A touring road-safety exhibition needs a presenter that can hold a crowd many times a day without an actor. It wants an animatronic crash test dummy, seated on its own round, railed stage. The dummy wears a racing overall and harness, and four 195/45 R16 car wheels dress the scene. On a signal it speaks a recorded talk, gestures, and returns to rest. It lifts nothing and measures nothing.

A guide beside the stage can start a show and stop it at once. Nothing may restart by itself after a stop. Between towns a small crew takes the exhibit apart, carries it through ordinary doors and rebuilds it. It stands indoors in dry halls and is fed by a detachable mains lead with an IEC C13 connector. Visitors lean and sit on the railing, and technicians step on the deck. This is a premium show piece: its look and dependability matter more than its price.

| Need | Target |
|---|---|
| Exhibits a year | 2 |
| Floor space, guide's controls included | within 3.5 x 3.5 m |
| Dummy's eyes above the floor | 1.4 to 1.75 m |
| Total mass | at most 400 kg |
| Heaviest piece in a move | 60 kg, two people |
| Doorway | 0.9 x 2.0 m |
| Rebuild | two people, half a day |
| Load on the deck | 1,000 N |
| Load on the railing | 800 N down; 0.74 kN/m sideways |
| Hands inside the railing | at least 0.5 m |
| Body turn, head turn, nod, each way | 15, 50, 15 degrees |
| Arm raise, elbow travel | 60, 70 degrees |
| Wrist roll, each way | 40 degrees |
| Any joint, end to end | within 2 s |
| Stop or power cut | body and arms keep their pose |
| Supply | 230 V, 700 W |
| Duty | 8 h a day |

## Design

**What the tour and the crowd demand**

The doors and the two-person lift shape the stage. The railing sets the strongest loads. The gestures are light work, but the arms must not drop when the power goes. At two exhibits a year, no piece can pay for a mould or a press tool.

**1. A stage in four quarters**

- A 2,800 mm disc leaves room for the guide's lectern. With it, the exhibit measures about 3,110 mm.
- Two halves would pass a door on edge, but weigh about 90 kg each. A quarter has 9.4 m of tube at 2.3 kg/m (22 kg) and 1.5 m² of 18 mm plywood (19 kg). With fittings that is about 45 kg.
- The frame is 40 x 40 x 2 tube in S235. Each quarter has two rolled hoops, two edge spokes, a middle spoke, a tie and three levelling feet.
- M10 bolts at 850 and 1,250 mm from the centre join the quarters, within arm's reach of the rim. The pedestal's flange ties the middle.
- A one-piece quarter deck needs a blank 1,394 mm wide. I split it at 50 degrees, so both panels come out of 1,220 mm sheets.
- A 1,000 N load on a 400 mm wide strip spanning 845 mm gives 211 N m and about 10 MPa in the plywood; birch bears about 33 MPa even across its face grain.

**2. A railing whose rods don't pull on glue**

- The barrier load puts 0.74 kN/m x 1.39 m = 1.03 kN on each of six posts. At 395 mm above the deck that makes 407 N m.
- The posts are MDF. Threaded inserts would pull on the board and its glue lines. Instead, two M10 rods screw into a 25 mm steel cross dowel 160 mm up, and run down through the frame. The hardest-pulled rod takes about 4 kN, or 69 MPa on 58 mm². With the nuts' 4.5 kN of preload added in full it is 147 MPa, and even class 4.6 yields only at 240 MPa.
- The rails are rolled 45 x 2 tube. Taken as a simple beam, 800 N on 1.33 m gives 266 N m and 96 MPa. The rail's curve adds about 13 MPa of shear; S235 yields at 235 MPa.
- Each rail end sits in a steel liner with an M8 cross screw. A rail can slide through its liner, so one post comes out alone.

**3. The figure lifts off with its seat**

- A 100 x 3 steel column carries the seat and puts the dummy's eyes at 1,569 mm.
- Two leads run down the column to M23 plugs inside a two-piece drum. Opening the drum, parting the plugs and removing four M8 bolts frees figure and seat together. Taking the dummy apart for every move would cost time and joint settings.
- The body forms are PA12, printed with 2.5 mm walls. Laminating would need a mould for each form, for two pulls a year.
- The overall is bought and altered. Zips behind let it go on and off a bolted figure, and it is parted at waist and shoulders so that no cloth ties those joints.

**4. Nine axes, each with its own reserve**

Masses here are estimates.

- **Shoulders.** With the arm raised 70 degrees and the elbow 30 degrees bent, the load is (2.1 x 0.135 x 0.94 + 0.75 x 0.38 + 0.4 x 0.55) x 9.81 = 7.6 N m. The largest servo here is rated at 5 N m, so it loses. A 24 V worm gear motor through a 16:48 belt gives 5.5 x 3 x 0.95 = 15.7 N m at 60 degrees/s, and a self-locking worm holds without power.
- **Waist.** It has the same drive. Turning 17.7 kg at a 0.3 m radius of gyration up to 30 degrees/s in 0.3 s takes about 3 N m. Two 6005 bearings, 39 mm apart, see about 400 N from both raised arms.
- **Belts.** A motor's full 11 N m, should its limit fail, pulls 864 N on the pinion's 12.73 mm radius. The 25 mm belt bears 900 N. That leaves 4% before any preload, so it isn't shown to hold: the maker's rating has to be checked with preload, or belt and pulleys widened. At 1.7 A the pull is 432 N.
- **Elbows.** The forearm weighs on the joint with about 2.1 N m. A worm motor would put 0.83 kg in each arm. I use a 15 N m servo, rated at 5 N m, with crank and pushrod. At rest a spring carries 62 N x 21.3 mm = 1.3 N m. A drag brake adds 2 x 0.35 x 210 N x 12.25 mm = 1.8 N m. The servo then drives about 3 N m.
- **Neck turn and nod.** Each servo is rated at 2 N m. A 0.7 kg head with its centre 90 mm from the nod axis needs 0.6 N m even when tipped flat.
- **Wrists.** The rating is 1 N m. A 0.4 kg hand, 20 mm off its axis, needs 0.08 N m.

The fingers are posed by hand and held by squeezed O-rings.

**5. Stops that act, and stay stopped**

- Waist and shoulders have inductive switches 2 degrees beyond their range and polyurethane buffers at 5 degrees. The elbows have a buffered cross pin.
- The lectern carries stop, start and a reset key. The stop drops two contactors in series, which cut both drive supplies. Only the key resets them, and a reset starts nothing.
- Visitors who lean over can reach the hands, so no drive may push with all its strength. The motors are limited to 1.7 A, which leaves waist and shoulders 15.7 N m, and the servos to half of stall.
- The worms would hold on to whatever blocks them. If a joint stands still at its limit for 0.2 s, the controller takes the figure back along its path until that joint has freed 5 degrees. The show then waits for the start button.
- With its arm down, the left hand lies over the left knee, and a turned body carries the right hand over the other. So the controller keeps each shoulder's raise and elbow's bend together at 87 degrees or more, as at rest. No forearm then slopes lower than at rest, where the left hand clears its knee by about 40 mm. If a forearm has sunk during a stop, its elbow bends before the shoulder lowers.

**6. Electrics in a drawer**

- The supplies, controller and amplifier sit on a tray under the rear deck, which slides out through a hatch. No cable lies in the open on the deck, and no mains voltage leaves the tray.
- All six servos at full stall would take 2 x (7.5 + 3 + 1.5) = 24 A, from a 29 A supply; their limits halve that.
- Leads pass through the hollow joint shafts. Slim in-line connectors let the arms, head and trunk unplug.

**Making two a year**

- Frame: saw, roll, drill, weld, paint. Short thick tubes are welded in where clamping bolts cross a hollow section.
- Brackets, flanges, seat and tray: laser-cut sheet, folded where needed.
- Drive plates: 8 mm 6061 aluminium, laser-cut, then drilled and tapped.
- Bearing housings: turned 6061. Main shafts: turned C45.
- Deck, posts and lectern: routed and painted.
- Body, face and hands: printed PA12, in pieces that fit the printer.
- Bought: motors, servos, belts, bearings, electrics, wheels, overall, harness and fasteners.

**Assembly and service**

1. Weld and deck the quarters; bolt them together and level them.
2. Fit the column. Bolt the seat and pelvis frame on from below.
3. Build the belt drives on the bench, with belts tensioned and switches set.
4. Fit the waist drive, legs, trunk, arms and head; thread the leads.
5. Close the shells, dress the figure, plug it in and close the drum.
6. Fit wheels, lamps, railing, skirt, tray, hatch and lectern. Set the drives' limits. Test stop, reset and back-off.

For service, the harness comes off, and zips bare the back shell and the hip covers, which open the belt drives.

**Check against the brief**

The model below has no controller program yet, so the current limits, the back-off and the 87-degree rule are still to come. It also lacks drive limits that are proven safe to touch, and a way to free a hand that a worm holds after a stop. All must be in before the exhibit is released.

- Two a year: met; no piece needs a mould or press tool.
- Floor space: met, about 3.11 m across the lectern.
- Eye height: met, 1.57 m.
- Total mass: 320 kg by first estimate, perhaps 360 kg with all fittings; to be weighed.
- Heaviest piece: about 45 kg for a quarter, and near 50 kg for figure and seat; to be weighed.
- Doorway: met. A quarter on edge is about 1.41 m high and 0.34 m thick; the figure is about 0.6 m wide.
- Half-day rebuild: to be tested.
- Deck and railing: to be proof-loaded. The deck board, rails and posts' rods hold by the sums above; the welded joints aren't worked out, and must be before release.
- Hands: met. The widest fingertip sweep is about 690 mm from the centre, the rail's inner side 1,307 mm and the posts' 1,270 mm.
- Body, head and nod: met, 20, 60 and 20 degrees each way.
- Arm raise and wrist roll: met, 70 degrees, and 45 degrees each way.
- Elbow travel: met, 110 - 30 = 80 degrees; tied to its shoulder, an elbow has them all only from a raise of 87 - 30 = 57 degrees. With the body turned and the arm down, the right hand passes close over its knee; the gap has to be worked out in the model, then tested.
- Speed: met. The slowest, the shoulder, takes 70/45 = 1.6 s, or 1.9 s with ramps of 0.3 s.
- Holding pose: worms hold waist and shoulders, if their maker confirms that they lock against the raised arm's 7.6 / 3 = 2.5 N m. The elbow brake has 1.8 N m against an estimated imbalance of 1.25 N m; to be tested. Wrists have no brake, so their hold is to be tested too.
- Supply: 230 V, through a C14 inlet that takes the C13 lead. The 700 W are met only once the current limits are set, with about 456 W at most. Running needs about 300 W before supply losses. Without the lower limits, everything stalled at once would need about 660 W before losses, or 750 W with supplies of about 88% efficiency. Half of stall saves 144 W on the servos, and 1.7 A instead of 3.3 A saves 115 W on the three motors: (660 - 144 - 115) / 0.88 = 456 W. The elbows keep about 7.5 N m; to be tested.
- Eight-hour duty: to be tested, above all on the servos.

Some weak spots stay open. There is one stop button, at the lectern; the buyer has yet to say whether the far side needs another. Neck and wrists rely on their servos' own limits, with no hard stops; these must be added. The gravest: the rail's top is only 758 mm above the floor, so an adult who leans over can reach the hands, and the guide's watch isn't enough. With the limits, a lowering arm still presses with (15.7 + 7.6) / 0.55 = 42 N at the hand, its weight included, and harder nearer the joints. That no touch or pinch can hurt is therefore missed: the forces have to be measured on the figure, and the limits lowered to suit. The shoulders need 7.6 N m of their 15.7 N m, so there is room. Backing off also needs power: after a stop or power cut the worms hold on, and how the guide then frees a hand has to be worked out.

design.py (build123d, millimetres) builds the pieces and their assembly, and ends with product, the parts list, where each made piece names the folder of its shop programs. Part 1 of 6:

FILE: design.py
"""Seated crash test dummy presenter on a round, railed stage: nine driven axes, fingers posed by hand."""
import math
from collections import defaultdict, namedtuple
from functools import cache

from build123d import *

# ---------------------------------------------------------------- stage
STAGE_R, DECK_Z, DECK_T = 1400, 340, 18
SKIRT_T, SKIRT_Z = 6, 12
DECK_R = STAGE_R - SKIRT_T - 0.5
QUARTERS = FRONT, RIGHT, REAR, LEFT = 245, 335, 65, 155  # where the four quarters of the touring stage begin
WIDE_PANEL = 50
WIDE, NARROW = (0, WIDE_PANEL), (WIDE_PANEL, 90)
CENTRE_R, LOOM_HOLE, LOOM_Z = 45, 50, 485  # the figure's two leads leave the column's side, by a hole that passes their plugs
SOCKETS_Y, SOCKETS, SPEAKER_WAY, SOCKET_SCREWS = 183, {"Loom": 24, "Signal": -14}, -44, (52, -64)  # on the deck, inside the drum
PANEL_THREAD, PLUG_THREAD, PLUG_D, PLUG_TOP = 20, 23, 27, 80  # M23 circular connectors, in M20 panel holes
RING_R = 1330  # circle of the posts and the rail
POST_W, POST_T, POST_H, POST_EDGE, POST_CROWN = 120, 116, 485, 8, 38
POSTS = range(0, 360, 60)
POST_RODS, POST_ROD_L = [(-38, 0), (44, 0)], 245  # through the stub and through the hoop
POST_ANCHOR_D, POST_ANCHOR_L, POST_ANCHOR_Z, POST_PLUG = 25, 102, 160, 12  # a steel cross dowel takes both rods; its hole is plugged and painted over
RAIL_D, RAIL_WALL, RAIL_H, RAIL_SOCKET = 45, 2, 395, 37
LINER_D, LINER_WALL, LINER_L, LINER_X, RAIL_SCREW_Y = 54, 3.6, 112, -0.7, 38  # a steel tube through each post takes both rails' ends, each on a sunk and painted cross screw
PUCK_D, PUCK_H, PUCK_R, PUCKS = 110, 36, 1320, [(270 + step) % 360 for step in (120, 77, 50, 10, -10, -50, -77, -120)]
LAMP_D, LAMP_RISE, SENSOR_PUCKS = 56, 20, (260, 280)  # the two domes in the front bay hold the presence sensors
TYRE_D, TYRE_W, RIM_D = 582, 195, 406
STACKS = [(695, 329), (885, 149)]  # distance and direction from the middle
LECTERN_AT, LECTERN_W, LECTERN_DEEP, LECTERN_H, LECTERN_SLOPE, BOARD_T = 158, 400, 270, 800, 9, 18
LECTERN_TOP = (340, 500, 12)
LECTERN_BOLT, LECTERN_BOSS_L, LECTERN_BOSS_WAY = 160, 56, 25
DRUM_R, DRUM_H, DRUM_T, LID_T = 235, 255, 1.5, 3

# ---------------------------------------------------------------- skeleton of the figure
FACING, SEAT_BACK = -5, 110  # the figure's heading; its waist axis lies so far behind the column
SEAT_Z, SEAT_T, SEAT_SHEET, SEAT_RIM, SEAT_BEND, SEAT_TOP = 723, 48, 2, 50, 80, 985
SEAT_FRONT, SEAT_REAR = (140, -240), (200, 180)  # corners of its rim; the turning trunk stays 25 clear of the back
POMMEL_Y, POMMEL_D, POMMEL_RISE, POMMEL_STUD = -212, 64, 30, 16
HIP_X, HIP_Y, THIGH, SHIN, KNEE_BEND, KNEE_R = 95, -35, 430, 420, 80, 85
LEG_ROLL, LEG_POSE = 10, {"left": (6, 7), "right": (3, 13)}  # splay and lift of each thigh
FOOT_DROP = 14
SHOULDER_Z, UPPER_ARM, FOREARM, ARM_SPLAY = 1320, 270, 260, 7
NOD_Z = 1490
NECK_TURN, ELBOW_BEND, WRIST_ROLL = -15, 87, {"left": 20, "right": -10}  # pose at rest
SIDES = {"left": 1, "right": -1}

# ---------------------------------------------------------------- skin: rows of (along, x0, x1, y0, y1, fullness)
WALL = 2.5  # the body forms under the suit are printed, not laminated
CLOTH, CLOTH_EASE = 1.5, 0.1


def both_sides(rows):
    return [(s, -half, half, y0, y1, n) for s, half, y0, y1, n in rows]


PELVIS = both_sides([(731, 150, -116, 104, 2.8), (765, 168, -128, 118, 2.8), (830, 178, -134, 123, 2.8), (890, 172, -126, 121, 2.8), (938, 162, -114, 117, 2.7)])
TRUNK = both_sides([(942, 160, -112, 110, 2.7), (1000, 160, -114, 106, 2.8), (1080, 162, -116, 106, 3), (1150, 164, -120, 108, 3.2), (1240, 165, -120, 110, 3.4),
                    (1310, 166, -108, 104, 3.5), (1350, 166, -93, 92, 3.5), (1374, 165, -79, 80, 3.4), (1390, 158, -68, 71, 3), (1402, 122, -62, 66, 2.4), (1412, 80, -58, 62, 2.1)])
COLLAR = both_sides([(1412, 81, -60, 64, 2.1), (1420, 72, -59, 62, 2), (1429, 67, -58, 61, 2), (1437, 64, -56, 60, 2)])
HEAD = both_sides([(-44, 8, -90, -76, 2), (-41, 24, -100, -58, 2), (-34, 38, -105, -35, 2), (-20, 53, -107, 0, 2.1), (0, 64, -107, 35, 2.2), (25, 72, -108, 62, 2.3),
                   (50, 77, -107, 80, 2.3), (80, 80, -107, 90, 2.3), (110, 79, -105, 90, 2.3), (135, 72, -95, 81, 2.2), (155, 58, -77, 65, 2.1), (169, 39, -53, 44, 2),
                   (176, 19, -29, 20, 2), (178, 5, -11, 1, 2)])
SLEEVE = [(z, x0, x1, -half, half, n) for z, x0, x1, half, n in [
    (-327, 225, 237, 6, 2), (-323, 209, 253, 22, 2), (-312, 191, 271, 40, 2), (-294, 178, 285, 53, 2), (-268, 172, 291, 59, 2.1), (-235, 171, 294, 60, 2.3), (-190, 171, 290, 60, 2.4),
    (-150, 171, 282, 60, 2.4), (-60, 170, 257, 61, 2.6), (0, 170, 241, 61, 3), (25, 170, 232, 57, 3), (45, 170, 220, 46, 3), (58, 170, 204, 29, 2.6), (63, 176, 188, 8, 2)]]
ELBOW_BALL = 50
CUFF_START, SLEEVE_END, SLEEVE_SLANT = 72, 92, 21  # only cloth spans the crook: the hard forms end so far from the elbow, and stay 31 apart with the forearm on its stop
CUFF = both_sides([*[(-ELBOW_BALL * math.cos(math.radians(a)), *(k * ELBOW_BALL * math.sin(math.radians(a)) for k in (1, -1, 1)), 2) for a in (7, 20, 35, 50, 65, 78, 90)],
                   (60, 49, -50, 51, 2.1), (130, 47, -47, 53, 2.2), (200, 42, -41, 49, 2.2), (252, 35, -37, 40, 2.1)])
TROUSER = both_sides([(-30, 55, -45, 45, 2.2), (10, 78, -68, 64, 2.3), (80, 87, -82, 73, 2.4), (200, 82, -80, 72, 2.4), (340, 70, -66, 66, 2.3), (420, 65, -60, 64, 2.2),
                      (520, 63, -62, 61, 2.1), (650, 61, -66, 58, 2.1), (770, 63, -66, 60, 2.1), (842, 68, -72, 66, 2.1)])
SHOE = both_sides([(-62, 6, -62, -52, 2), (-58, 20, -72, -36, 2.3), (-42, 34, -78, -12, 2.8), (0, 39, -78, 2, 3), (45, 42, -78, -6, 3), (95, 48, -78, -22, 3),
                   (145, 48, -78, -31, 2.8), (178, 37, -76, -38, 2.5), (193, 20, -70, -47, 2.2), (197, 6, -62, -56, 2)])
PALM = both_sides([(0, 19, -24, 24, 2.2), (20, 19, -29, 29, 2.4), (45, 18, -40, 39, 2.8), (70, 15, -44, 43, 3.2), (84, 12, -44, 43, 3.6)])
KNEE_PIECE = (345, 492)  # where the leg's form is parted, to fit the printer
SOLE_Z, SOLE_T, SOLE = -70, 8, [(30, 62), (48, -193)]
ZIP_W, ZIP_T, COLLAR_TAB, SLEEVE_SEAM = 9, 1.5, (-22, 40), 115
PIPING_Z, WAISTBAND_Z, BUCKLE = (1427, 1431), (1030, 1066), (46, 40, -126)  # the buckle's width, height and front
ARMHOLE, EPAULETTE_R, EPAULETTE_X, EPAULETTE_ARC = (45, -130, 40), 69, 190, (15, 125)  # half width, bottom and top, from the shoulder's axis; the arc runs from behind over the top
BIB_Z, YOKE_Z, SEAM = 1078, 1290, 0.3  # the chest cover's edges run under the straps
STRAP_W, STRAP_T, STRAP_FOOT, STRAP_LEAN, BELT_Z = 44, 3, 86, 7.5, (947, 993)
EYE_X, EYE_Y, EYE_Z, EYE_D = 31, -84, 79, 26
TEMPLE_Y, TEMPLE_Z, TEMPLE_D, TEMPLE_X = 8, 103, 38, 80

# ---------------------------------------------------------------- frame and pedestal
TUBE, TUBE_WALL = 40, 2
FRAME_Z = DECK_Z - DECK_T - TUBE / 2  # middle of the upper tubes
LOW_RIM_Z, FOOT_PLATE_T, FOOT_H, FOOT_STUD = 70, 12, 28, 50
CRUSH_D, CRUSH_WALL, HIP_TUBE_D, HIP_TUBE_WALL, WELD_GAP = 20, 4, 14, 2.5, 0.1  # short tubes, welded in wherever a bolt crosses a hollow section
HOOP_R, HOOP_GAP = STAGE_R - SKIRT_T - TUBE / 2, 0.02  # the gap at each end, in degrees
SPOKE_L = math.sqrt((HOOP_R - TUBE / 2) ** 2 - TUBE ** 2) - TUBE / 2
TIE_R, LEGS_AT, STUB_L = 480, (8, 53), 95
QUARTER_BOLTS, SPOKE_SCREWS, HOOP_SCREWS, SKIRT_SCREWS = (850, 1250), (450, 1100), (WIDE_PANEL - 8, WIDE_PANEL + 14), (1.5, 45, 88.5)
SPOKE_SHIFT = 15  # a spoke has two sets of screw holes, and serves either way up
HATCH_AT, HATCH_Z, HATCH_W, HATCH_H, HATCH_LAP, HATCH_T = 25, 186, 580, 176, 25, 1.5  # the tray slides out through it
HATCH_SCREWS, HATCH_HIGH = (HATCH_AT - 11, HATCH_AT + 11), FRAME_Z - HATCH_Z + 12
COLUMN_D, COLUMN_WALL, FLANGE_T, FOOT_FLANGE, COLUMN_BOLT = 100, 3, 8, 240, (140, 20)  # four M12 on a 200 square
SEAT_FLANGE_D, SEAT_PCD = 170, 140
DRUM_RING, DRUM_SCREW = (220, 255), (246, 70)
SPEAKER_AT, SPEAKER_PITCH = (0, -160), 81.5
TRAY_R, TRAY_L, TRAY_W, TRAY_H, TRAY_WALL, TRAY_T = 1070, 420, 500, 200, 75, 2  # TRAY_H: from its underside up to the deck
RUNNER_LIP, RUNNER_PLAY, TAB_Z, TAB_W, TAB_L = 25, 2, 52, 30, 28
INLET_Y, INLET_Z, INLET_SCREW, EARTH_STUD = 150, 40, 20, (135, 205)
DUCT_W, DUCT_H, DUCT_L, DUCT_SCREWS = 80, 60, 105, [(-32, 0), (32, 0)]  # carries the mains inlet from the tray's front wall out to a window in the hatch
MAINS_D, MAINS_THREAD, MAINS_GLAND, INLET_STUD = 6, 12, (15, 0), (-13, -4)  # in the tray's wall, inside the duct

# ---------------------------------------------------------------- joints
Bearing = namedtuple("Bearing", "code bore outside width inner")
B6005, B6004, B6003 = Bearing("6005", 25, 47, 12, 32), Bearing("6004", 20, 42, 12, 27), Bearing("6003", 17, 35, 10, 22.8)
B608, B6801, BF688 = Bearing("608", 8, 22, 7, 12.5), Bearing("6801", 12, 21, 5, 14.9), Bearing("F688", 8, 16, 5, 10.8)
# A cartridge: a flanged housing, two bearings and a hollow shaft. Grooves to DIN 472 and DIN 471 as (diameter, width); low keys to DIN 6885-3.
Cartridge = namedtuple("Cartridge", "name bearing height flange pcd hollow tail bore_groove shaft_groove key first_hole", defaults=[0])
Key = namedtuple("Key", "width height in_shaft in_hub")
WAIST = Cartridge("Waist", B6005, 58, 74, 60, 16, 64, (49.5, 1.85), (23.9, 1.3), Key(8, 5, 3.1, 2), 45)
SHOULDER = Cartridge("Shoulder", B6004, 58, 52, 38, 12, 64, (44.5, 1.85), (19, 1.3), Key(6, 4, 2.5, 1.6))
NECK = Cartridge("Neck", B6003, 36, 52, 38, 10, 18, (37, 1.6), None, None, 45)
LIP, NOSE, COLLAR_T, SPIGOT_H, RUN_GAP, FLAT = 2, 5, 8, 3, 2, 1
BOND, CLIP_GAP = 0.02, 0.6  # play of a seat that takes retaining compound; room under a shaft's circlip for the scatter of the stack
PLATE_T = 8
BELT_PITCH, BELT_W, BELT_TEETH, PINION_TEETH, PULLEY_TEETH, BELT_CENTRES = 5, 25, 65, 16, 48, 78.3  # HTD 5M
STOP_Z, STOP_T, PULLEY_L, PULLEY_HUB, PULLEY_SET, ENCODER_T = -9, 5, 38, 8, 4, 8
MOTOR_SHAFT_D, MOTOR_KEY, PINION_HUB = 12, Key(4, 4, 2.5, 1.8), 22
STOP_R, STOP_W, BUFFER_R, BUFFER_D, BUFFER_H = 40, 12, 31, 12, 7
TRIP, OVERRUN = 2, 5  # degrees beyond the range: the limit switch trips, the arm meets its buffer
SENSING_RANGE, SENSING_GAP, SWITCH_SLOT = 2, 1, (3, 3.4)  # a flush inductive switch; travel and width of the slots that set it by 2 degrees either way
SWITCH_L, SWITCH_W, SWITCH_H, SWITCH_R = 27.8, 16, 10.3, STOP_R + SENSING_GAP  # V3 case
SWITCH_HOLES = [(SWITCH_R + SWITCH_W / 2 + k * 5.15, k * 11.1) for k in (1, -1)]
READER_HOLES, READER_POST = [(48, -14), (48, 14)], 45
MOTOR_BACK, MOTOR_HALF, MOTOR_HOLES = 20, 28, [(x, y) for x in (0, 44) for y in (-22, 22)]  # each screw's axis lies 6 or more beside belt and pulleys
CAM_R, CAM_H, CAM_THROW, CAM_FLATS, CAM_HEX_H = 9, 50, 1.5, 13, 7  # its hexagon stands above the gearbox
Drive = namedtuple("Drive", "cartridge motor_turn rest sweep cam")  # rest, sweep: directions of the stop arm; cam: its place beside the motor
WAIST_DRIVE = Drive(WAIST, 110, 180, (160, 200), Pos(-11, MOTOR_HALF + CAM_R) * Rot(0, 0, 90))
SHOULDER_DRIVE = Drive(SHOULDER, 0, 135, (135, 205), Pos(-MOTOR_BACK - CAM_R, 0))
WAIST_PLATE_Z, PELVIS_PLATE_T, PILLAR_D = 877, 8, 12
PILLARS = [(-54, -16), (51, -25), (-54, 14), (52, 50)]
PELVIS_SCREWS, PELVIS_LUG, GLANDS, SEAT_SCREWS = [(-126, -36), (126, -36)], 5, [(17, -92), (-17, -92)], [(-90, 60), (90, 60)]
WAIST_PLATE_HALF, HIP_SEAM_Y, HIP_COVER_SCREWS = 63, -15, (-1, 25)
LEG_TUBE, LUG_T, LUG_H, HIP_BOLTS, HIP_TAIL, ANKLE_TAIL = 25, 8, 100, (0, 50), 18, 40
SPINE_TUBE, SPINE_FOOT_D, SPINE_FOOT_T, SHELL_PCD, BEAM_Z, PAD_T, PAD_SCREW = 30, 116, 6, 100, 1145, 6, 32
SHOULDER_X, SHOULDER_HALF, SHOULDER_TOP, SHELL_SCREWS_Z = 108, 56, 56, (1150, 1240)
SPINE_EXIT_Z, DRIVER_UP = 1080, 15
NECK_PLATE_SCREW, NECK_POST = 10, 50
BOARD_W, BOARD_H, BOARD_Z, BOARD_HOLES, BOARD_POST, CARRIER_T, CARRIER_BOLT, DRIVER_X = 104, 90, 1215, (47, 40), 10, 3, 38, 24
PCB_T = 1.6
# In-line connectors. Each passes the bush of the hollow shaft that its lead runs through: waist 14, shoulder 10, neck 8.
# The bushes are slit, and go in after the leads; in the bare shafts (16, 12 and 10) the last connector passes beside the leads that are already in.
Connector = namedtuple("Connector", "d length nose")
PUSH_PULL, SMALL_PUSH_PULL, BULLET, M8 = Connector(9.5, 36, 10), Connector(6.4, 28, 8), Connector(7, 28, 10), Connector(10, 34, 7)  # M8: IEC 61076-2-104
CONNECTORS = {"Feed": BULLET, "Driver": PUSH_PULL, "Bus": PUSH_PULL, "Elbow": PUSH_PULL, "Servo": SMALL_PUSH_PULL, "Stop": M8, "Start": M8, "Reset": M8}
# In the pelvis the supply's half of each is clipped down. That is the socket for +12 V and the plug for its return, so the two feeds can't be crossed.
WAIST_PLUGS = [("Feed", 31, "socket"), ("Feed", 3, "plug"), ("Driver", 17, "socket"), ("Bus", -20, "socket")]
WAIST_PLUG_Y, WAIST_PLUG_H = -28, 26  # on the pelvis plate, under the waist's belt
ARM_PLUGS, HEAD_PLUG, SMALL_CLIP_H = {"Elbow": (-176, 0, 10), "Servo": (-160, -12, 6)}, (-24, 86), 6  # on the outer arm plate; inside the right head plate
CLIP_WALL, CLIP_AT, TEE_HALF, TEE_DROP = 1.2, 8, 15, 24
BOARD_PLUGS = {"supply": (0, -34), "bus": (-32, -38), "left elbow": (45, 16), "left wrist": (45, 0), "right elbow": (-45, 16), "right wrist": (-45, 0), "neck turn": (32, 38), "nod": (-32, 38)}
Servo = namedtuple("Servo", "name length width ears ear_t pitch_x pitch_y screw up down axis horn horn_d horn_pcd horn_screw lead")
NECK_SERVO = Servo("Neck servo", 40.4, 20, 56, 2.5, 49.5, 10, 3, 10, 26.7, 10.1, 16, 25, (12, 20), 2.5, 3)
WRIST_SERVO = NECK_SERVO._replace(name="Wrist servo")
ELBOW_SERVO = Servo("Elbow servo", 65, 30, 82, 4, 74, 17, 4, 15, 33, 16, 22.5, 30, (22,), 3, 4)
RodEnd = namedtuple("RodEnd", "bore ball_w eye_w eye ball reach thread shank")
ROD_END_5, ROD_END_6 = RodEnd(5, 8, 6, 16, 11.1, 27, 11, 9), RodEnd(6, 9, 6.75, 18, 12.7, 30, 12, 10)
SIDE_T, FRAME_GAP, BLOCK, BLOCK_HOLE = 3, 46, 16, 8  # side plates of head and arms, and the blocks between them
FORK_T, FORK_GAP, NECK_COVER_R, NECK_COVER_SCREW = 4, 56, 50, -32
NOD_LEVER, NOD_ROD, HEAD_BLOCKS, NOD_PEG = 25, 75, [(-50, 56), (-50, 108)], (18, 60)
ARM_PLATE_T, OUTER_PLATE_T, ARM_BEND_AT, ARM_BEND_R, ARM_BLOCKS, ARM_PEG = 6, 4, 38, 9, (-135, -200), (-210, 17)
ELBOW_LEVER, ELBOW_ROD, LEVER_ANGLE, CRANK_T, CRANK_TAIL = 30, 90, 160, 4, 22
FOREARM_GAP, FOREARM_HALF, FOREARM_BLOCKS, ELBOW_SCREWS = 35, 15, (85, 150), (22, 38)
ELBOW_STOP, ELBOW_HORN, ELBOW_OVERRUN = 25, 29, 3  # a buffered cross pin so far above the elbow; the forearm's horns meet it so many degrees beyond each end of the range
LINING_D, LINING_BORE, LINING_T, BRAKE_ARM_T, BRAKE_PLATE_T, BRAKE_PEG, BRAKE_STUD = 30, 18, 1.5, 1, 2, 7, 32
DISC_SPRING, DISC_SPRINGS, DISC_FITTED = (12, 4.2, 0.5, 0.85), 6, 0.67  # outside, bore, thickness and free height; how many, in series; height as set
WRIST_BLOCK_X, WRIST_BLOCK_L, WRIST_HORN_X, CRADLE_T, PALM_SCREW = 222, 24, 213, 15, 16
PALM_X = FOREARM - 6
KNUCKLE_Z, FINGER_PITCH, LINK_L, TONGUE_R, TONGUE_W, FINGER_W, LINK_W = 94, 21, 34, 6.5, 8, 19, 15
FINGER_SEAT, FINGER_NUT_SEAT, FORK_PLAY = 6.5, 5.5, 0.3
RING_BORE, RING_CORD, RING_ROOM = 6, 2, 1.6  # the O-ring that holds a finger joint, squeezed by a fifth
KNUCKLE_L = 22  # from the first joint to the floor of its socket in the palm
FINGERS = {"index": (18, 28, 22), "middle": (22, 32, 25), "ring": (26, 36, 28), "little": (30, 40, 30), "thumb": (12, 25)}  # curl of each joint
CURL = {"left": 1, "right": 0.6}
RANGES = {"waist": (-20, 20), "neck turn": (-60, 60), "nod": (-20, 20), "shoulder": (0, 70), "elbow": (30, 110), "wrist": (-45, 45), "finger": (0, 90)}


# ================================================================ modelling helpers
X, Y, Z = Vector(1, 0, 0), Vector(0, 1, 0), Vector(0, 0, 1)
ON_FLOOR = (Align.CENTER, Align.CENTER, Align.MIN)
CUT, KEEP = Mode.SUBTRACT, Mode.INTERSECT
Bore = namedtuple("Bore", "at along d depth kind", defaults=["drill"])  # kind: drill, blind, tap, ream or sunk (countersunk)


def sin(angle):
    return math.sin(math.radians(angle))


def cos(angle):
    return math.cos(math.radians(angle))


def tan(angle):
    return math.tan(math.radians(angle))


def radial(radius, angle, *z):
    return (radius * cos(angle), radius * sin(angle), *z)


def corners(half_x, half_y, x=0, y=0):
    return [(x + i * half_x, y + k * half_y) for i in (-1, 1) for k in (-1, 1)]


def bolt_circle(diameter, count=4, start=45):
    return [radial(diameter / 2, start + 360 * k / count) for k in range(count)]


def turn_spots(spots, angle, x=0):
    return [(x + u * cos(angle) - v * sin(angle), u * sin(angle) + v * cos(angle)) for u, v in spots]


def outline(points, radius=0, plane=Plane.XY):
    """A closed sketch through points, its corners rounded."""
    with BuildSketch() as sketch:
        with BuildLine():
            Polyline(*points, close=True)
        make_face()
        if radius:
            fillet(sketch.vertices(), radius)
    return plane * sketch.sketch


def prism(points, plane, start, end, radius=0, mode=Mode.ADD):
    """Extrudes an outline from start to end along the plane's normal."""
    extrude(outline(points, radius, plane.offset(start)), amount=end - start, dir=plane.z_dir, mode=mode)


def block(x0, x1, y0, y1, z0, z1, mode=Mode.ADD):
    with Locations(((x0 + x1) / 2, (y0 + y1) / 2, (z0 + z1) / 2)):
        Box(abs(x1 - x0), abs(y1 - y0), abs(z1 - z0), mode=mode)


def boss(at, along, diameter, length, mode=Mode.ADD):
    with Locations(Plane(origin=at, z_dir=along)):
        Cylinder(diameter / 2, length, align=ON_FLOOR, mode=mode)


def drill(bores):
    def tool(b):
        mouth, r = Plane(origin=b.at, z_dir=b.along), b.d / 2
        if b.kind not in ("blind", "sunk"):
            return Solid.make_cylinder(r, b.depth, mouth)
        half = [(r, 0), (r, b.depth), (0, b.depth + 0.6 * r)] if b.kind == "blind" else [(b.d - 0.5, 0), (r, r - 0.5), (r, b.depth), (0, b.depth)]
        return mouth.location * Solid.revolve(outline([(0, 0), *half], plane=Plane.XZ).faces()[0], 360, Axis.Z)

    add([tool(b) for b in bores], mode=CUT)


def stepped(at, along, near, far, size):
    """Across a square tube: a sleeve or a screw's head passes the near wall and bears on the far one."""
    return [Bore(at, along, far, size), Bore(at, along, near, TUBE_WALL + 1)]


def through(spots, diameter, thickness, kind="drill"):
    """Holes down through a plate that lies on z = 0."""
    return [Bore((x, y, thickness), -Z, diameter, thickness, kind) for x, y in spots]


def spin(profile, radius=0, mode=Mode.ADD):
    """Revolves an outline of (diameter, z) about z."""
    revolve(outline([(d / 2, z) for d, z in profile], radius, Plane.XZ), Axis.Z, mode=mode)


def turned(profile, bores=()):
    with BuildPart() as piece:
        spin(profile)
        if bores:
            drill(bores)
    return piece.part


def ring_profile(bore, outside, length, edge=0.3):
    return [(bore, 0), (outside - 2 * edge, 0), (outside, edge), (outside, length - edge), (outside - 2 * edge, length), (bore, length)]


def ring(bore, outside, length):
    return turned([(bore, 0), (outside, 0), (outside, length), (bore, length)])


def plate(flat, thickness, bores=()):
    with BuildPart() as piece:
        extrude(flat, amount=thickness, dir=Z)
        if bores:
            drill(bores)
    return piece.part


def allowance(angle, radius, thickness):
    """Length of a bend in the flat."""
    return math.radians(abs(angle)) * (radius + k_factor(radius, thickness) * thickness)


def k_factor(radius, thickness):
    return 0.38 if radius <= thickness else 0.43 if radius <= 3 * thickness else 0.5


def fold(x, angle, radius, thickness):
    """The axis of a bend whose middle lies at x in the flat, and the move that it gives to all that lies beyond it."""
    way, length = math.copysign(1, x), allowance(angle, radius, thickness)
    centre = Vector(x - way * length / 2, 0, thickness + radius if angle > 0 else -radius)
    return Axis(centre, -way * math.copysign(1, angle) * Y), Pos(centre) * Rot(0, -way * angle, 0) * Pos(-centre - way * length * X)


def square_bend(outside, radius, thickness):
    """Where the middle of a square bend lies in the flat, for a size measured to the flange's outside."""
    return outside - radius - thickness + allowance(90, radius, thickness) / 2


def folded(flat, thickness, radius, bends, bores=()):
    """A blank that stays flat at x = 0, folded along y. bends: (x, angle), from the middle outward."""
    def strip(x0, x1):
        return [Solid.extrude(face, Z * thickness) for face in (flat & Face.make_rect(abs(x1 - x0), 2000, Plane(((x0 + x1) / 2, 0, 0)))).faces()]

    with BuildPart() as piece:
        for way in (1, -1):
            place, start = Location(), 0
            for x, angle in [bend for bend in bends if bend[0] * way > 0]:
                half, (hinge, move) = way * allowance(angle, radius, thickness) / 2, fold(x, angle, radius, thickness)
                legs = strip(start, x - half)
                ends = [f for leg in legs for f in leg.faces().filter_by(Axis.X) if abs(f.center().X - x + half) < 1e-4]
                add([place * solid for solid in legs + [Solid.revolve(f, abs(angle), hinge) for f in ends]])
                place, start = place * move, x + half
            add([place * solid for solid in strip(start, way * 2000)])
        if bores:
            drill(bores)
    return piece.part


def tube_section(size, wall):
    with BuildSketch() as tube:
        RectangleRounded(size, size, 1.5 * wall)
        RectangleRounded(size - 2 * wall, size - 2 * wall, 0.5 * wall, mode=CUT)
    return tube.sketch


def square_tube(size, wall, length, mitres=(0, 0), bores=()):
    """Square tube along x from 0, its ends mitred about z."""
    first, last = mitres
    with BuildPart() as tube:
        extrude(Plane.YZ.offset(-size) * tube_section(size, wall), amount=length + 2 * size, dir=X)
        split(bisect_by=Plane((0, 0, 0), z_dir=(1, -tan(first), 0)))
        split(bisect_by=Plane((length, 0, 0), z_dir=(-1, tan(last), 0)))
        if bores:
            drill(bores)
    return tube.part


def even(rows, count):
    """Rows at even steps, on curves that pass through the given ones and never overshoot them."""
    steps = [math.hypot(b[0] - a[0], max(abs(v - u) for u, v in zip(a[1:5], b[1:5]))) for a, b in zip(rows, rows[1:])]
    rates = [[(v - u) / h for u, v in zip(a, b)] for a, b, h in zip(rows, rows[1:], steps)]
    slopes = [rates[0], *([2 * p * q / (p + q) if p * q > 0 else 0 for p, q in zip(a, b)] for a, b in zip(rates, rates[1:])), rates[-1]]
    out = []
    for i in range(count):
        s, k = i * sum(steps) / (count - 1), 0
        while k < len(steps) - 1 and s > steps[k]:
            s, k = s - steps[k], k + 1
        t, h = s / steps[k], steps[k]
        out.append([(1 + 2 * t) * (1 - t) ** 2 * a + t * (1 - t) ** 2 * h * p + t * t * (3 - 2 * t) * b + t * t * (t - 1) * h * q
                    for a, b, p, q in zip(rows[k], rows[k + 1], slopes[k], slopes[k + 1])])
    return out


def girth(row, around):
    """Points round one row, beginning at +y."""
    _, x0, x1, y0, y1, n = row
    turns = [90 + 360 * k / around for k in range(around)]
    reach = [(abs(cos(t)) ** n + abs(sin(t)) ** n) ** (-1 / n) for t in turns]
    return [((x0 + x1 + (x1 - x0) * r * cos(t)) / 2, (y0 + y1 + (y1 - y0) * r * sin(t)) / 2) for t, r in zip(turns, reach)]


def skin(rows, count, around, inset=0, domed=(False, False), relief=None, station=Plane.XY.offset):
    """A smooth body lofted through rows. inset gives the room inside a wall, which runs out of an end that isn't domed;
    relief(along, x, y) raises folds and features; station(along) is the plane of a row."""
    rows = even(rows, count)
    planes, flats = [station(row[0]) for row in rows], [girth(row, around) for row in rows]
    grid = [[p.origin + p.x_dir * x + p.y_dir * y for x, y in flat] for p, flat in zip(planes, flats)]
    wires = []
    for i, (row, plane, flat, points) in enumerate(zip(rows, planes, flats, grid)):
        end, moved = (i == count - 1) - (i == 0), []
        for k, point in enumerate(points):
            normal = (points[(k + 1) % around] - points[k - 1]).cross(grid[min(i + 1, count - 1)][k] - grid[max(i - 1, 0)][k]).normalized()
            rise = (relief(row[0], *flat[k]) if relief else 0) - inset
            if not end:
                moved.append(point + normal * rise)
            elif domed[end > 0]:
                moved.append(point - plane.z_dir * end * inset)
            else:
                across = normal - plane.z_dir * normal.dot(plane.z_dir)
                moved.append(point + across * (rise / max(across.length, 0.3) ** 2) + plane.z_dir * end * 0.1 * inset)
        wires.append(Wire([Edge.make_spline(moved, periodic=True, parameters=list(range(around + 1)))]))
    return Solid.make_loft(wires)


def bump(*offsets):
    """A bell of height 1; each offset is a distance over the bell's width."""
    return math.exp(-sum(o * o for o in offsets))


# ================================================================ outer bodies
def face_relief(z, x, y):
    if y > -55:
        return 0
    x = abs(x)
    nose = 17 * bump(x / 12, (z - 46) / (9 if z < 46 else 27)) + 5 * bump((x - 14) / 7, (z - 42) / 7)
    eyes = 2.5 * bump((x - 30) / 24, (z - 98) / 9) - 5 * bump((x - EYE_X) / 17, (z - EYE_Z) / 12)
    lips = 4 * bump(x / 21, (z - 21) / 6) + 4 * bump(x / 18, (z - 7) / 6) - 3 * bump(x / 27, (z - 14) / 4)
    return nose + eyes + lips + 3 * bump((x - 46) / 17, (z - 50) / 17) + 3 * bump(x / 20, (z + 22) / 13)


def trunk_relief(z, x, y):
    """The zip's crease, and the folds that the belt gathers."""
    folds = sum(4 * bump(x / 42, (z - at + x * x / 500) / 10) for at in (1028, 1060))
    return (folds - 2.5 * bump(x / 12, (z - 1200) / 110)) * (y < 0)


def sleeve_relief(z, x, y):
    return sum(3 * bump((z - at - slant * (x - 225)) / 13, (y + 55) / 50) for at, slant in ((-95, 0.7), (-150, 0.5), (-195, 0.3)))


def cuff_relief(s, x, y):
    return sum(2.5 * bump((s - at - slant * y) / 13) for at, slant in ((115, 0.3), (165, -0.25), (212, 0.15)))


def trouser_relief(s, x, y):
    """The pressed crease, long folds down the shin, and folds in the lap and over the hem."""
    shin = bump(((s - 680) / 170) ** 2)
    crease = shin * (y > 0) * (5 * bump(x / 12) - 4 * bump((abs(x) - 36) / 13))
    return crease + sum(3.5 * bump((s - at - slant * y) / 20) for at, slant in ((190, -0.5), (270, -0.6), (800, 0.3)))


def leg_station(s):
    """The plane across the leg at s from the hip: along the thigh (-y), round the knee, and down the shin."""
    straight, arc = THIGH - KNEE_R * tan(KNEE_BEND / 2), KNEE_R * math.radians(KNEE_BEND)
    angle = KNEE_BEND * min(max(s - straight, 0), arc) / arc
    ahead = Vector(0, -cos(angle), -sin(angle))
    on_knee = Vector(0, -straight - KNEE_R * sin(angle), KNEE_R * (cos(angle) - 1))
    return Plane(on_knee + ahead * (min(s - straight, 0) + max(s - straight - arc, 0)), x_dir=X, z_dir=ahead)


@cache
def pelvis_body(inset=0):
    return skin(PELVIS, 10, 28, inset)


@cache
def trunk_body(inset=0):
    return skin(TRUNK, 46, 44, inset, relief=trunk_relief)


@cache
def head_body(inset=0):
    return skin(HEAD, 64, 64, 0, (True, True), face_relief) if not inset else skin(HEAD, 36, 40, inset, (True, True), lambda *at: min(face_relief(*at), 0))


@cache
def sleeve_body(inset=0):
    return skin(SLEEVE, 40, 22, inset, (True, True), sleeve_relief)


@cache
def cuff_body(inset=0):
    return skin(CUFF, 32, 18, inset, (True, False), cuff_relief)


@cache
def trouser_body(inset=0):
    return skin(TROUSER, 50, 30, inset, relief=trouser_relief, station=leg_station)


@cache
def shoe_body(inset=0):
    return skin(SHOE, 26, 22, inset, (True, True), station=Plane.XZ.offset)


# ================================================================ stage frame
TIE_L = 2 * (TIE_R - TUBE * math.sqrt(2))
MID_SPOKE_R = (TIE_R + TUBE / 2) / cos(WIDE_PANEL - 45)
LEG_TOP = FRAME_Z - TUBE / 2
CRUSH_HOLE, STUB_R = CRUSH_D + WELD_GAP, math.sqrt((HOOP_R - TUBE / 2) ** 2 - TUBE ** 2 / 4) - STUB_L
SPOKE_BORES = [Bore((COLUMN_BOLT[0] - TUBE / 2, 0, TUBE / 2), -Z, CRUSH_HOLE, TUBE), *(Bore((r - TUBE / 2, TUBE / 2, 0), -Y, CRUSH_HOLE, TUBE) for r in QUARTER_BOLTS),
               *(b for r in SPOKE_SCREWS for k in (1, -1) for b in stepped((r - k * SPOKE_SHIFT - TUBE / 2, 0, k * TUBE / 2), -k * Z, 11, 5.5, TUBE))]
# Sawn tubes: size, wall, length, mitres, holes; a tube that is welded shut has a vent hole.
SPOKE = (TUBE, TUBE_WALL, SPOKE_L, (45, 0), SPOKE_BORES)
TIE = (TUBE, TUBE_WALL, TIE_L, (45, -45), [Bore((TIE_L / 2, 0, TUBE / 2), -Z, 5.5, TUBE)])
MID_SPOKE = (TUBE, TUBE_WALL, math.sqrt((HOOP_R - TUBE / 2) ** 2 - TUBE ** 2 / 4) - MID_SPOKE_R, (WIDE_PANEL - 45, 0), [Bore((400, 0, TUBE / 2), -Z, 5.5, TUBE)])
POST_STUB = (TUBE, TUBE_WALL, STUB_L, (0, 0), [Bore((RING_R + POST_RODS[0][0] - STUB_R, 0, TUBE / 2), -Z, CRUSH_HOLE, TUBE)])
OUTER_LEG = (TUBE, TUBE_WALL, LEG_TOP - LOW_RIM_Z - TUBE / 2, (0, 0), [])
INNER_LEG = (TUBE, TUBE_WALL, LEG_TOP - LOW_RIM_Z + TUBE / 2, (0, 0), [])
LECTERN = Rot(0, 0, LECTERN_AT) * Pos(STAGE_R, 0, 0)
LECTERN_BOSSES = {quarter: Plane(Rot(0, 0, -quarter) * LECTERN * Pos(0, k * LECTERN_BOLT)) for quarter, k in ((REAR, -1), (LEFT, 1))}  # in their quarters
POSTS_AT = sorted({(post - FRONT) % 90 for post in POSTS})  # in their quarters
HOOP_BORES = [*(Bore(radial(HOOP_R, a, TUBE / 2), -Z, 13.5, TUBE) for a in LEGS_AT), *(b for a in HOOP_SCREWS for b in stepped(radial(HOOP_R, a, -TUBE / 2), Z, 11, 5.5, TUBE)),
              *(Bore(radial(RING_R + POST_RODS[1][0], a, TUBE / 2), -Z, CRUSH_HOLE, TUBE) for a in POSTS_AT),
              *(Bore(at.origin - 7 * at.x_dir, -at.x_dir, CRUSH_HOLE, LECTERN_BOSS_L - 5) for at in LECTERN_BOSSES.values()),
              *(Bore(radial(HOOP_R + TUBE / 2, a, 0), -Vector(radial(1, a, 0)), 3.3, TUBE_WALL + 1) for a in SKIRT_SCREWS + HATCH_SCREWS)]
DECK_SCREWS = [*((r + SPOKE_SHIFT, TUBE / 2) for r in SPOKE_SCREWS), *((TUBE / 2, r - SPOKE_SHIFT) for r in SPOKE_SCREWS), *(radial(HOOP_R, a) for a in HOOP_SCREWS)]
TRAY_AT = Rot(0, 0, HATCH_AT) * Pos(TRAY_R, 0, DECK_Z - DECK_T - TRAY_H)  # in its quarter
RUNNER_Y = TRAY_W / 2 + RUNNER_PLAY
RUNNER_SCREWS = [(x, k * (RUNNER_Y + RUNNER_LIP - 10)) for x in (-160, 0, 160) for k in (1, -1)]


def make_spoke():
    return square_tube(*SPOKE)


def make_tie():
    return square_tube(*TIE)


def make_mid_spoke():
    return square_tube(*MID_SPOKE)


def make_post_stub():
    """Takes a post's moment into the hoop."""
    return square_tube(*POST_STUB)


def make_crush_tube():
    return ring(CRUSH_D - 2 * CRUSH_WALL, CRUSH_D, TUBE)


COLUMN_BOSS_BORES = [Bore((0, 0, TUBE), -Z, 12, 24, "tap")]


def make_column_boss():
    return plate(disc_flat(CRUSH_D), TUBE, COLUMN_BOSS_BORES)


LECTERN_BOSS_BORES = [Bore((0, 0, LECTERN_BOSS_L), -Z, 8, 24, "tap")]


def make_lectern_boss():
    """Runs through the hoop and the skirt; the lectern's back is bolted to four of them."""
    return plate(disc_flat(CRUSH_D), LECTERN_BOSS_L, LECTERN_BOSS_BORES)


def make_outer_leg():
    return square_tube(*OUTER_LEG)


def make_inner_leg():
    return square_tube(*INNER_LEG)


def make_hoop():
    with BuildPart() as hoop:
        revolve(Rot(0, 0, HOOP_GAP) * Pos(HOOP_R, 0, 0) * (Plane.XZ * tube_section(TUBE, TUBE_WALL)), Axis.Z, 90 - 2 * HOOP_GAP)
        drill(HOOP_BORES)
    return hoop.part


FOOT_PLATE_BORES = through([(0, 0)], 12, FOOT_PLATE_T, "tap")


def foot_plate_flat():
    return outline([(-17, -30), (17, -30), (17, 30), (-17, 30)], 4)


def make_foot_plate():
    return plate(foot_plate_flat(), FOOT_PLATE_T, FOOT_PLATE_BORES)


# ================================================================ deck, skirt, railing and lectern
def panel_flat(start, end):
    with BuildSketch() as flat:
        Circle(DECK_R)
        Circle(CENTRE_R, mode=CUT)
        split(bisect_by=Plane((0, 0, 0), z_dir=radial(1, start + 90, 0)).offset(0.3))
        split(bisect_by=Plane((0, 0, 0), z_dir=radial(1, end - 90, 0)).offset(0.3))
    return flat.sketch


def panel_bores(quarter, start, end):
    """All that is drilled from below in the panel between two angles of a quarter."""
    clear = [(COLUMN_BOLT, 13.5), (radial(*DRUM_SCREW), 3), *((radial(PUCK_R, a - quarter), 11) for a in PUCKS), *((radial(r, a - quarter), 13.5) for r, a in STACKS),
             *((tuple((Rot(0, 0, a - quarter) * Pos(RING_R + x, y)).position)[:2], 13.5) for a in POSTS for x, y in POST_RODS)]
    pilots = list(DECK_SCREWS)
    if quarter == REAR:
        clear += [(*turn_spots([(x, SOCKETS_Y)], -REAR), d) for places, d in ((SOCKETS.values(), 30), ([SPEAKER_WAY], 13.5)) for x in places]
        pilots += [*(tuple((TRAY_AT * Pos(spot)).position)[:2] for spot in RUNNER_SCREWS), *turn_spots([(x, SOCKETS_Y) for x in SOCKET_SCREWS], -REAR)]
    bores = [Bore((*spot, 0), Z, d, DECK_T) for spot, d in clear] + [Bore((*spot, 0), Z, 3.3, 15) for spot in pilots]
    return [b for b in bores if start < math.degrees(math.atan2(b.at[1], b.at[0])) < end]


def deck_panel(quarter, start, end):
    return plate(panel_flat(start, end), DECK_T, panel_bores(quarter, start, end))


def make_front_wide_panel():
    return deck_panel(FRONT, *WIDE)


def make_front_narrow_panel():
    return deck_panel(FRONT, *NARROW)


def make_right_wide_panel():
    return deck_panel(RIGHT, *WIDE)


def make_right_narrow_panel():
    return deck_panel(RIGHT, *NARROW)


def make_rear_wide_panel():
    return deck_panel(REAR, *WIDE)


def make_rear_narrow_panel():
    return deck_panel(REAR, *NARROW)


def make_left_wide_panel():
    return deck_panel(LEFT, *WIDE)


def make_left_narrow_panel():
    return deck_panel(LEFT, *NARROW)


def band(radius, thickness, z0, z1, start, end, mode=Mode.ADD):
    """Part of an upright cylinder's wall."""
    wall = outline([(radius, z0), (radius + thickness, z0), (radius + thickness, z1), (radius, z1)], plane=Plane.XZ)
    revolve(Rot(0, 0, start) * wall, Axis.Z, end - start, mode=mode)


def on_skirt(length):
    return math.degrees(length / STAGE_R)


SKIRT_HOLES = [(a, z) for a in SKIRT_SCREWS for z in (LOW_RIM_Z, FRAME_Z)]
HATCH_HOLES = [(a, z) for a in HATCH_SCREWS for z in (LOW_RIM_Z, FRAME_Z)]
HATCH_BORES = [Bore(radial(STAGE_R, a, z), -Vector(radial(1, a, 0)), 5, SKIRT_T + 1) for a, z in HATCH_HOLES]
SKIRT_BORES = [Bore(radial(STAGE_R, a, z), -Vector(radial(1, a, 0)), 4.7, SKIRT_T + 1, "sunk") for a, z in SKIRT_HOLES]
HATCH_SLOTS = [*((x - 4, x + 4, HATCH_Z - 60, HATCH_Z + 60) for x in range(-240, -39, 20)),  # vents
               (*(INLET_Y + k * (DUCT_W / 2 + 3) for k in (-1, 1)), *(TRAY_AT.position.Z + INLET_Z + k * (DUCT_H / 2 + 3) for k in (-1, 1)))]  # window round the inlet
HATCH_ROUNDS = [(a, z, 5) for a, z in HATCH_HOLES]


def make_skirt():
    with BuildPart() as skirt:
        band(STAGE_R - SKIRT_T, SKIRT_T, SKIRT_Z, DECK_Z, HOOP_GAP, 90 - HOOP_GAP)
        drill(SKIRT_BORES)
    return skirt.part


def boss_ways(quarter):
    at = LECTERN_BOSSES[quarter]
    return [Bore(at.origin + z * Z - 7 * at.x_dir, -at.x_dir, LECTERN_BOSS_WAY, 2 * SKIRT_T) for z in (LOW_RIM_Z, FRAME_Z)]


def make_lectern_skirt():
    with BuildPart() as skirt:
        add(make_skirt())
        drill(boss_ways(LEFT))
    return skirt.part


def make_service_skirt():
    with BuildPart() as skirt:
        add(make_skirt())
        band(STAGE_R - 10, 20, HATCH_Z - HATCH_H / 2, HATCH_Z + HATCH_H / 2, HATCH_AT - on_skirt(HATCH_W / 2), HATCH_AT + on_skirt(HATCH_W / 2), CUT)
        drill(HATCH_BORES + boss_ways(REAR))
    return skirt.part


def make_hatch():
    half = on_skirt(HATCH_W / 2 + HATCH_LAP)
    with BuildPart() as hatch:
        band(STAGE_R, HATCH_T, HATCH_Z - HATCH_HIGH, HATCH_Z + HATCH_HIGH, HATCH_AT - half, HATCH_AT + half)
        for x0, x1, z0, z1 in HATCH_SLOTS:
            band(STAGE_R - 5, 10, z0, z1, HATCH_AT + on_skirt(x0), HATCH_AT + on_skirt(x1), CUT)
        drill([Bore(radial(STAGE_R + 3, a, z), -Vector(radial(1, a, 0)), d, 5) for a, z, d in HATCH_ROUNDS])
    return hatch.part


# 800 N in the middle of a rail rolls it with 74 N m at each end: 1.6 kN on each side of its cross screw, and 0.15 MPa in the liner's bond.
LINER_SEAT, RAIL_SCREWS = LINER_D + 0.4, [(-POST_W / 2, k * RAIL_SCREW_Y, RAIL_H) for k in (1, -1)]
# A barrier load of 0.74 kN/m bends a post with 407 N m, and pulls a rod with 3.7 kN (inward) or 4 kN (outward). The nuts, at 9 N m, give each rod 4.5 kN.
# The anchor crosses all four sheets of the post and presses them along their plane with 3.5 MPa: no glue line carries the rods' pull. Above it the board is bent with 1.1 MPa.
POST_ANCHOR_SEAT, POST_ROD_IN = POST_ANCHOR_D + 0.2, POST_ANCHOR_Z + POST_ANCHOR_D / 2 - 1
POST_ANCHOR_X = POST_PLUG - POST_W / 2
POST_ANCHOR_BORES = [Bore((x, y, POST_ANCHOR_D / 2), -Z, 10, POST_ANCHOR_D, "tap") for x, y in POST_RODS]
POST_BORES = [*(Bore((x, y, 0), Z, 13, POST_ROD_IN + 5) for x, y in POST_RODS), *(Bore(at, X, 9.5, POST_W / 2, "sunk") for at in RAIL_SCREWS),
              *(Bore(at, X, 8.5, POST_W / 2 + 33, "blind") for at in RAIL_SCREWS)]
LINER_BORES = [Bore((-LINER_D / 2, 0, LINER_L / 2 + y), X, 8, LINER_D, "tap") for _, y, _ in RAIL_SCREWS]
RAIL_BORES = [Bore((Rot(0, 0, a) * Pos(RING_R - RAIL_D / 2 - 1, k * RAIL_SCREW_Y)).position, Vector(radial(1, a, 0)), 8.5, RAIL_D + 1) for a, k in ((0, 1), (POSTS.step, -1))]
RAIL_START = math.degrees((POST_T / 2 - RAIL_SOCKET) / RING_R)


def post_flat():
    with BuildSketch() as flat:
        with BuildLine():
            shoulder = POST_H - POST_CROWN
            Polyline((-POST_T / 2, shoulder), (-POST_T / 2, 0), (POST_T / 2, 0), (POST_T / 2, shoulder))
            ThreePointArc((POST_T / 2, shoulder), (0, POST_H), (-POST_T / 2, shoulder))
        make_face()
        fillet(flat.vertices().group_by(Axis.Y)[-1], 25)
    return flat.sketch


def make_post():
    with BuildPart() as post:
        extrude(Plane.YZ * post_flat(), amount=POST_W / 2, both=True)
        fillet([e for face in post.faces().filter_by(Axis.X) for e in face.edges() if e.center().Z > 1], POST_EDGE)
        boss((LINER_X, -POST_T / 2, RAIL_H), Y, LINER_SEAT, POST_T, CUT)
        boss((-POST_W / 2, 0, POST_ANCHOR_Z), X, POST_ANCHOR_SEAT, POST_PLUG + POST_ANCHOR_L, CUT)
        drill(POST_BORES)
    return post.part


def make_post_anchor():
    with BuildPart() as anchor:
        boss((POST_ANCHOR_X, 0, 0), X, POST_ANCHOR_D, POST_ANCHOR_L)
        drill(POST_ANCHOR_BORES)
    return anchor.part


def make_post_liner():
    return plate(disc_flat(LINER_D, (LINER_D - 2 * LINER_WALL, [(0, 0)])), LINER_L, LINER_BORES)


def make_rail():
    with BuildPart() as rail:
        with BuildSketch(Plane(radial(RING_R, RAIL_START, 0), z_dir=radial(1, RAIL_START + 90, 0))):
            Circle(RAIL_D / 2)
            Circle(RAIL_D / 2 - RAIL_WALL, mode=CUT)
        revolve(axis=Axis.Z, revolution_arc=POSTS.step - 2 * RAIL_START)
        drill(RAIL_BORES)
    return rail.part


PUCK_EDGE, LAMP_SEAT, LAMP_SEAT_D, STEM_HOLE = 5, 3, LAMP_D + 4, 11


def make_puck():
    with BuildPart() as puck:
        Cylinder(PUCK_D / 2, PUCK_H, align=ON_FLOOR)
        fillet(puck.edges().sort_by(Axis.Z)[-1], PUCK_EDGE)
        with Locations((0, 0, PUCK_H)):
            CounterBoreHole(STEM_HOLE / 2, LAMP_SEAT_D / 2, LAMP_SEAT)
    return puck.part


CLAMP_T, HUB_Z = 5, 172


def disc_flat(outside, *holes):
    """A disc with holes given as (diameter, spots)."""
    with BuildSketch() as flat:
        Circle(outside / 2)
        for diameter, spots in holes:
            with Locations(*spots):
                Circle(diameter / 2, mode=CUT)
    return flat.sketch


def wheel_clamp_flat():
    return disc_flat(78, (13, [(0, 0)]))


def make_wheel_clamp():
    return plate(wheel_clamp_flat(), CLAMP_T)


# The lectern's boards lie flat in their own coordinates.
LECTERN_IN = LECTERN_W - BOARD_T
BACK_H, BACK_SCREWS = DECK_Z - 5, (40, 120, 200, 280)
BACK_BOLTS = [(k * LECTERN_BOLT, z) for k in (1, -1) for z in (LOW_RIM_Z, FRAME_Z)]
APRON_Z, APRON_H, APRON_SCREWS = 650, 100, (25, 75)

BUTTONS, BUTTON_PANEL, BUTTON_POCKET = [(215, 110), (215, -20), (215, -130)], 4, 50  # stop, start and the reset key, in the top, where they are seen and struck from above
LEADS_X, LEADS_OFF, LECTERN_PLUG_Z, LECTERN_PLUG_PITCH = 184, 8, 200, 24  # the buttons' leads run down the inside of a cheek to their plugs
BUTTON_HOLE = 22.3  # IEC 60947-5-1 panel hole
TOP_SCREWS, TOP_OVERHANG = (60, 210), 25
SLOPE = Pos(0, LECTERN_H, 0) * Rot(0, 0, -LECTERN_SLOPE)  # the cheek's upper edge
CHEEK_HOLES = [*((BOARD_T / 2, z) for z in BACK_SCREWS), *((LECTERN_DEEP - 20, APRON_Z + z) for z in APRON_SCREWS)]
CHEEK_BORES = through(CHEEK_HOLES, 4.5, BOARD_T) + [Bore((SLOPE * Pos(s, 0, BOARD_T / 2)).position, -Vector(radial(1, 90 - LECTERN_SLOPE, 0)), 2.8, 30, "blind") for s in TOP_SCREWS]
BACK_BORES = through(BACK_BOLTS, 10, BOARD_T) + [Bore((k * LECTERN_IN / 2, z, BOARD_T / 2), -k * X, 3, 24, "blind") for k in (1, -1) for z in BACK_SCREWS]
APRON_BORES = [Bore((k * LECTERN_IN / 2, z, BOARD_T / 2), -k * X, 3, 24, "blind") for k in (1, -1) for z in APRON_SCREWS]
TOP_BORES = through([(s, k * LECTERN_W / 2) for s in TOP_SCREWS for k in (1, -1)], 4.5, LECTERN_TOP[2], "sunk")


def box_flat(x0, x1, y0, y1, radius=0):
    return outline([(x0, y0), (x1, y0), (x1, y1), (x0, y1)], radius)


def lectern_cheek_flat():
    return outline([(0, 0), (LECTERN_DEEP, 0), (LECTERN_DEEP, LECTERN_H - LECTERN_DEEP * tan(LECTERN_SLOPE)), (0, LECTERN_H)])


def make_lectern_cheek():
    return plate(lectern_cheek_flat(), BOARD_T, CHEEK_BORES)


def lectern_back_flat():
    return box_flat(-LECTERN_IN / 2, LECTERN_IN / 2, SKIRT_Z, BACK_H)


def make_lectern_back():
    return plate(lectern_back_flat(), BOARD_T, BACK_BORES)


def lectern_apron_flat():
    return box_flat(-LECTERN_IN / 2, LECTERN_IN / 2, 0, APRON_H)


def make_lectern_apron():
    return plate(lectern_apron_flat(), BOARD_T, APRON_BORES)


def lectern_top_flat():
    return box_flat(-TOP_OVERHANG, LECTERN_TOP[0] - TOP_OVERHANG, -LECTERN_TOP[1] / 2, LECTERN_TOP[1] / 2, 15)


def make_lectern_top():
    with BuildPart() as top:
        extrude(lectern_top_flat(), amount=LECTERN_TOP[2], dir=Z)
        with Locations(*[Plane((x, y, 0), z_dir=-Z) for x, y in BUTTONS]):
            CounterBoreHole(BUTTON_HOLE / 2, BUTTON_POCKET / 2, LECTERN_TOP[2] - BUTTON_PANEL)
        drill(TOP_BORES)
    return top.part


# ================================================================ pedestal
COLUMN_L = SEAT_Z - SEAT_T - DECK_Z - 2 * FLANGE_T
COLUMN_BORES = [Bore((0, COLUMN_D / 2, LOOM_Z - DECK_Z - FLANGE_T), -Y, LOOM_HOLE, 5 * COLUMN_WALL)]
COLUMN_BOLTS = [tuple((Rot(0, 0, a) * Pos(COLUMN_BOLT)).position)[:2] for a in QUARTERS]
DRUM_SCREWS = [radial(DRUM_SCREW[0], DRUM_SCREW[1] + a) for a in QUARTERS]
SPEAKER_SCREWS = corners(SPEAKER_PITCH / 2, SPEAKER_PITCH / 2, *SPEAKER_AT)


def make_column():
    return plate(disc_flat(COLUMN_D, (COLUMN_D - 2 * COLUMN_WALL, [(0, 0)])), COLUMN_L, COLUMN_BORES)


def foot_flange_flat():
    with BuildSketch() as flat:
        RectangleRounded(FOOT_FLANGE, FOOT_FLANGE, 20, rotation=math.degrees(math.atan2(*COLUMN_BOLTS[0][::-1])) - 45)
        Circle(CENTRE_R, mode=CUT)
        with Locations(*COLUMN_BOLTS):
            Circle(13.5 / 2, mode=CUT)
    return flat.sketch


def make_foot_flange():
    return plate(foot_flange_flat(), FLANGE_T)


def seat_flange_flat():
    return disc_flat(SEAT_FLANGE_D, (2 * CENTRE_R, [(0, 0)]), (9, bolt_circle(SEAT_PCD)))


def make_seat_flange():
    return plate(seat_flange_flat(), FLANGE_T)


# The drum is in two halves, which come off sideways and lay bare the figure's plugs and bolts
DRUM_GAP = 0.1  # at each edge, in degrees


def front_half(disc):
    with BuildSketch() as flat:
        add(disc)
        split(bisect_by=Plane.XZ.offset(SEAM))
    return flat.sketch


def make_drum():
    with BuildPart() as drum:
        band(DRUM_R - DRUM_T, DRUM_T, 0, DRUM_H - 2 * LID_T, 180 + DRUM_GAP, 360 - DRUM_GAP)
    return drum.part


def drum_ring_flat():
    return front_half(disc_flat(2 * DRUM_RING[1], (2 * DRUM_RING[0], [(0, 0)]), (5, DRUM_SCREWS)))


def make_drum_ring():
    return plate(drum_ring_flat(), LID_T)


def rear_lid_flat():
    return front_half(disc_flat(2 * DRUM_R + 6, (COLUMN_D + 4, [(0, 0)])))


def make_rear_lid():
    return plate(rear_lid_flat(), LID_T)


def drum_lid_flat():
    with BuildSketch() as flat:
        add(rear_lid_flat())
        with Locations(*SPEAKER_SCREWS):
            Circle(4.5 / 2, mode=CUT)
        for y in range(-36, 37, 12):  # sound slots
            with Locations((SPEAKER_AT[0], SPEAKER_AT[1] + y)):
                SlotOverall(2 * round(math.sqrt(44 ** 2 - y * y)), 6, mode=CUT)
    return flat.sketch


def make_drum_lid():
    return plate(drum_lid_flat(), LID_T)


def socket_plate_flat():
    with BuildSketch() as flat:
        add(box_flat(min(SOCKET_SCREWS) - 8, max(SOCKET_SCREWS) + 8, -18, 18, 10))
        for diameter, places in ((PANEL_THREAD + 0.4, SOCKETS.values()), (10, [SPEAKER_WAY]), (5.5, SOCKET_SCREWS)):
            with Locations(*[(x, 0) for x in places]):
                Circle(diameter / 2, mode=CUT)
    return flat.sketch


def make_socket_plate():
    return plate(socket_plate_flat(), LID_T)


# The seat: one folded sheet for lip, pan and back, welded to a rim of bent tube. The sheet's x runs backward from the waist axis.
SEAT_BOLTS = [(x, y - SEAT_BACK) for x, y in bolt_circle(SEAT_PCD)]
RIM_Z, SEAT_NOSE, SEAT_LIP = SEAT_Z - SEAT_SHEET - SEAT_RIM / 2, SEAT_FRONT[1] - 10, 50
RIM_HALF = [(*SEAT_FRONT, RIM_Z), (*SEAT_REAR, RIM_Z), (*SEAT_REAR, SEAT_TOP)]
RIM_CORNERS = [Vector(spot) for spot in RIM_HALF] + [Vector(-x, y, z) for x, y, z in RIM_HALF[::-1]]
SEAT_BENDS = [(square_bend(SEAT_REAR[1] + SEAT_SHEET / 2, SEAT_SHEET, SEAT_SHEET), 90), (-square_bend(-SEAT_NOSE, SEAT_SHEET, SEAT_SHEET), -90)]


def seat_flat():
    (xf, yf), (xr, yr), inside = SEAT_FRONT, SEAT_REAR, SEAT_RIM / 2 + WELD_GAP
    lip = SEAT_BENDS[1][0] - square_bend(SEAT_LIP, SEAT_SHEET, SEAT_SHEET)
    low, top = (SEAT_BENDS[0][0] + square_bend(z - SEAT_Z + SEAT_SHEET, SEAT_SHEET, SEAT_SHEET) for z in (RIM_Z + SEAT_BEND, SEAT_TOP - inside))
    heel = yr - SEAT_BEND  # where the rim begins to rise
    wide = xf + (xr - xf) * (heel - yf) / (yr - yf)
    half = [(lip, xf - inside - 3), (yf, xf - inside - 3), (yf, xf), (heel, wide), (heel, wide - inside - 1), (yr + 6, wide - inside - 1), (low, xr - inside), (top, xr - inside)]
    with BuildSketch() as flat:
        add(outline([(x, -y) for x, y in half] + half[::-1]))
        fillet(flat.vertices().group_by(Axis.X)[-1], SEAT_BEND - inside)
        fillet(flat.vertices().group_by(Axis.X)[0], 8)
        for diameter, spots in ((9, SEAT_BOLTS), (6.6, SEAT_SCREWS), (2 * CENTRE_R, [(0, -SEAT_BACK)]), (11, [(0, POMMEL_Y)])):
            with Locations(*turn_spots(spots, -90)):
                Circle(diameter / 2, mode=CUT)
    return flat.sketch


def make_seat():
    return folded(seat_flat(), SEAT_SHEET, SEAT_SHEET, SEAT_BENDS)
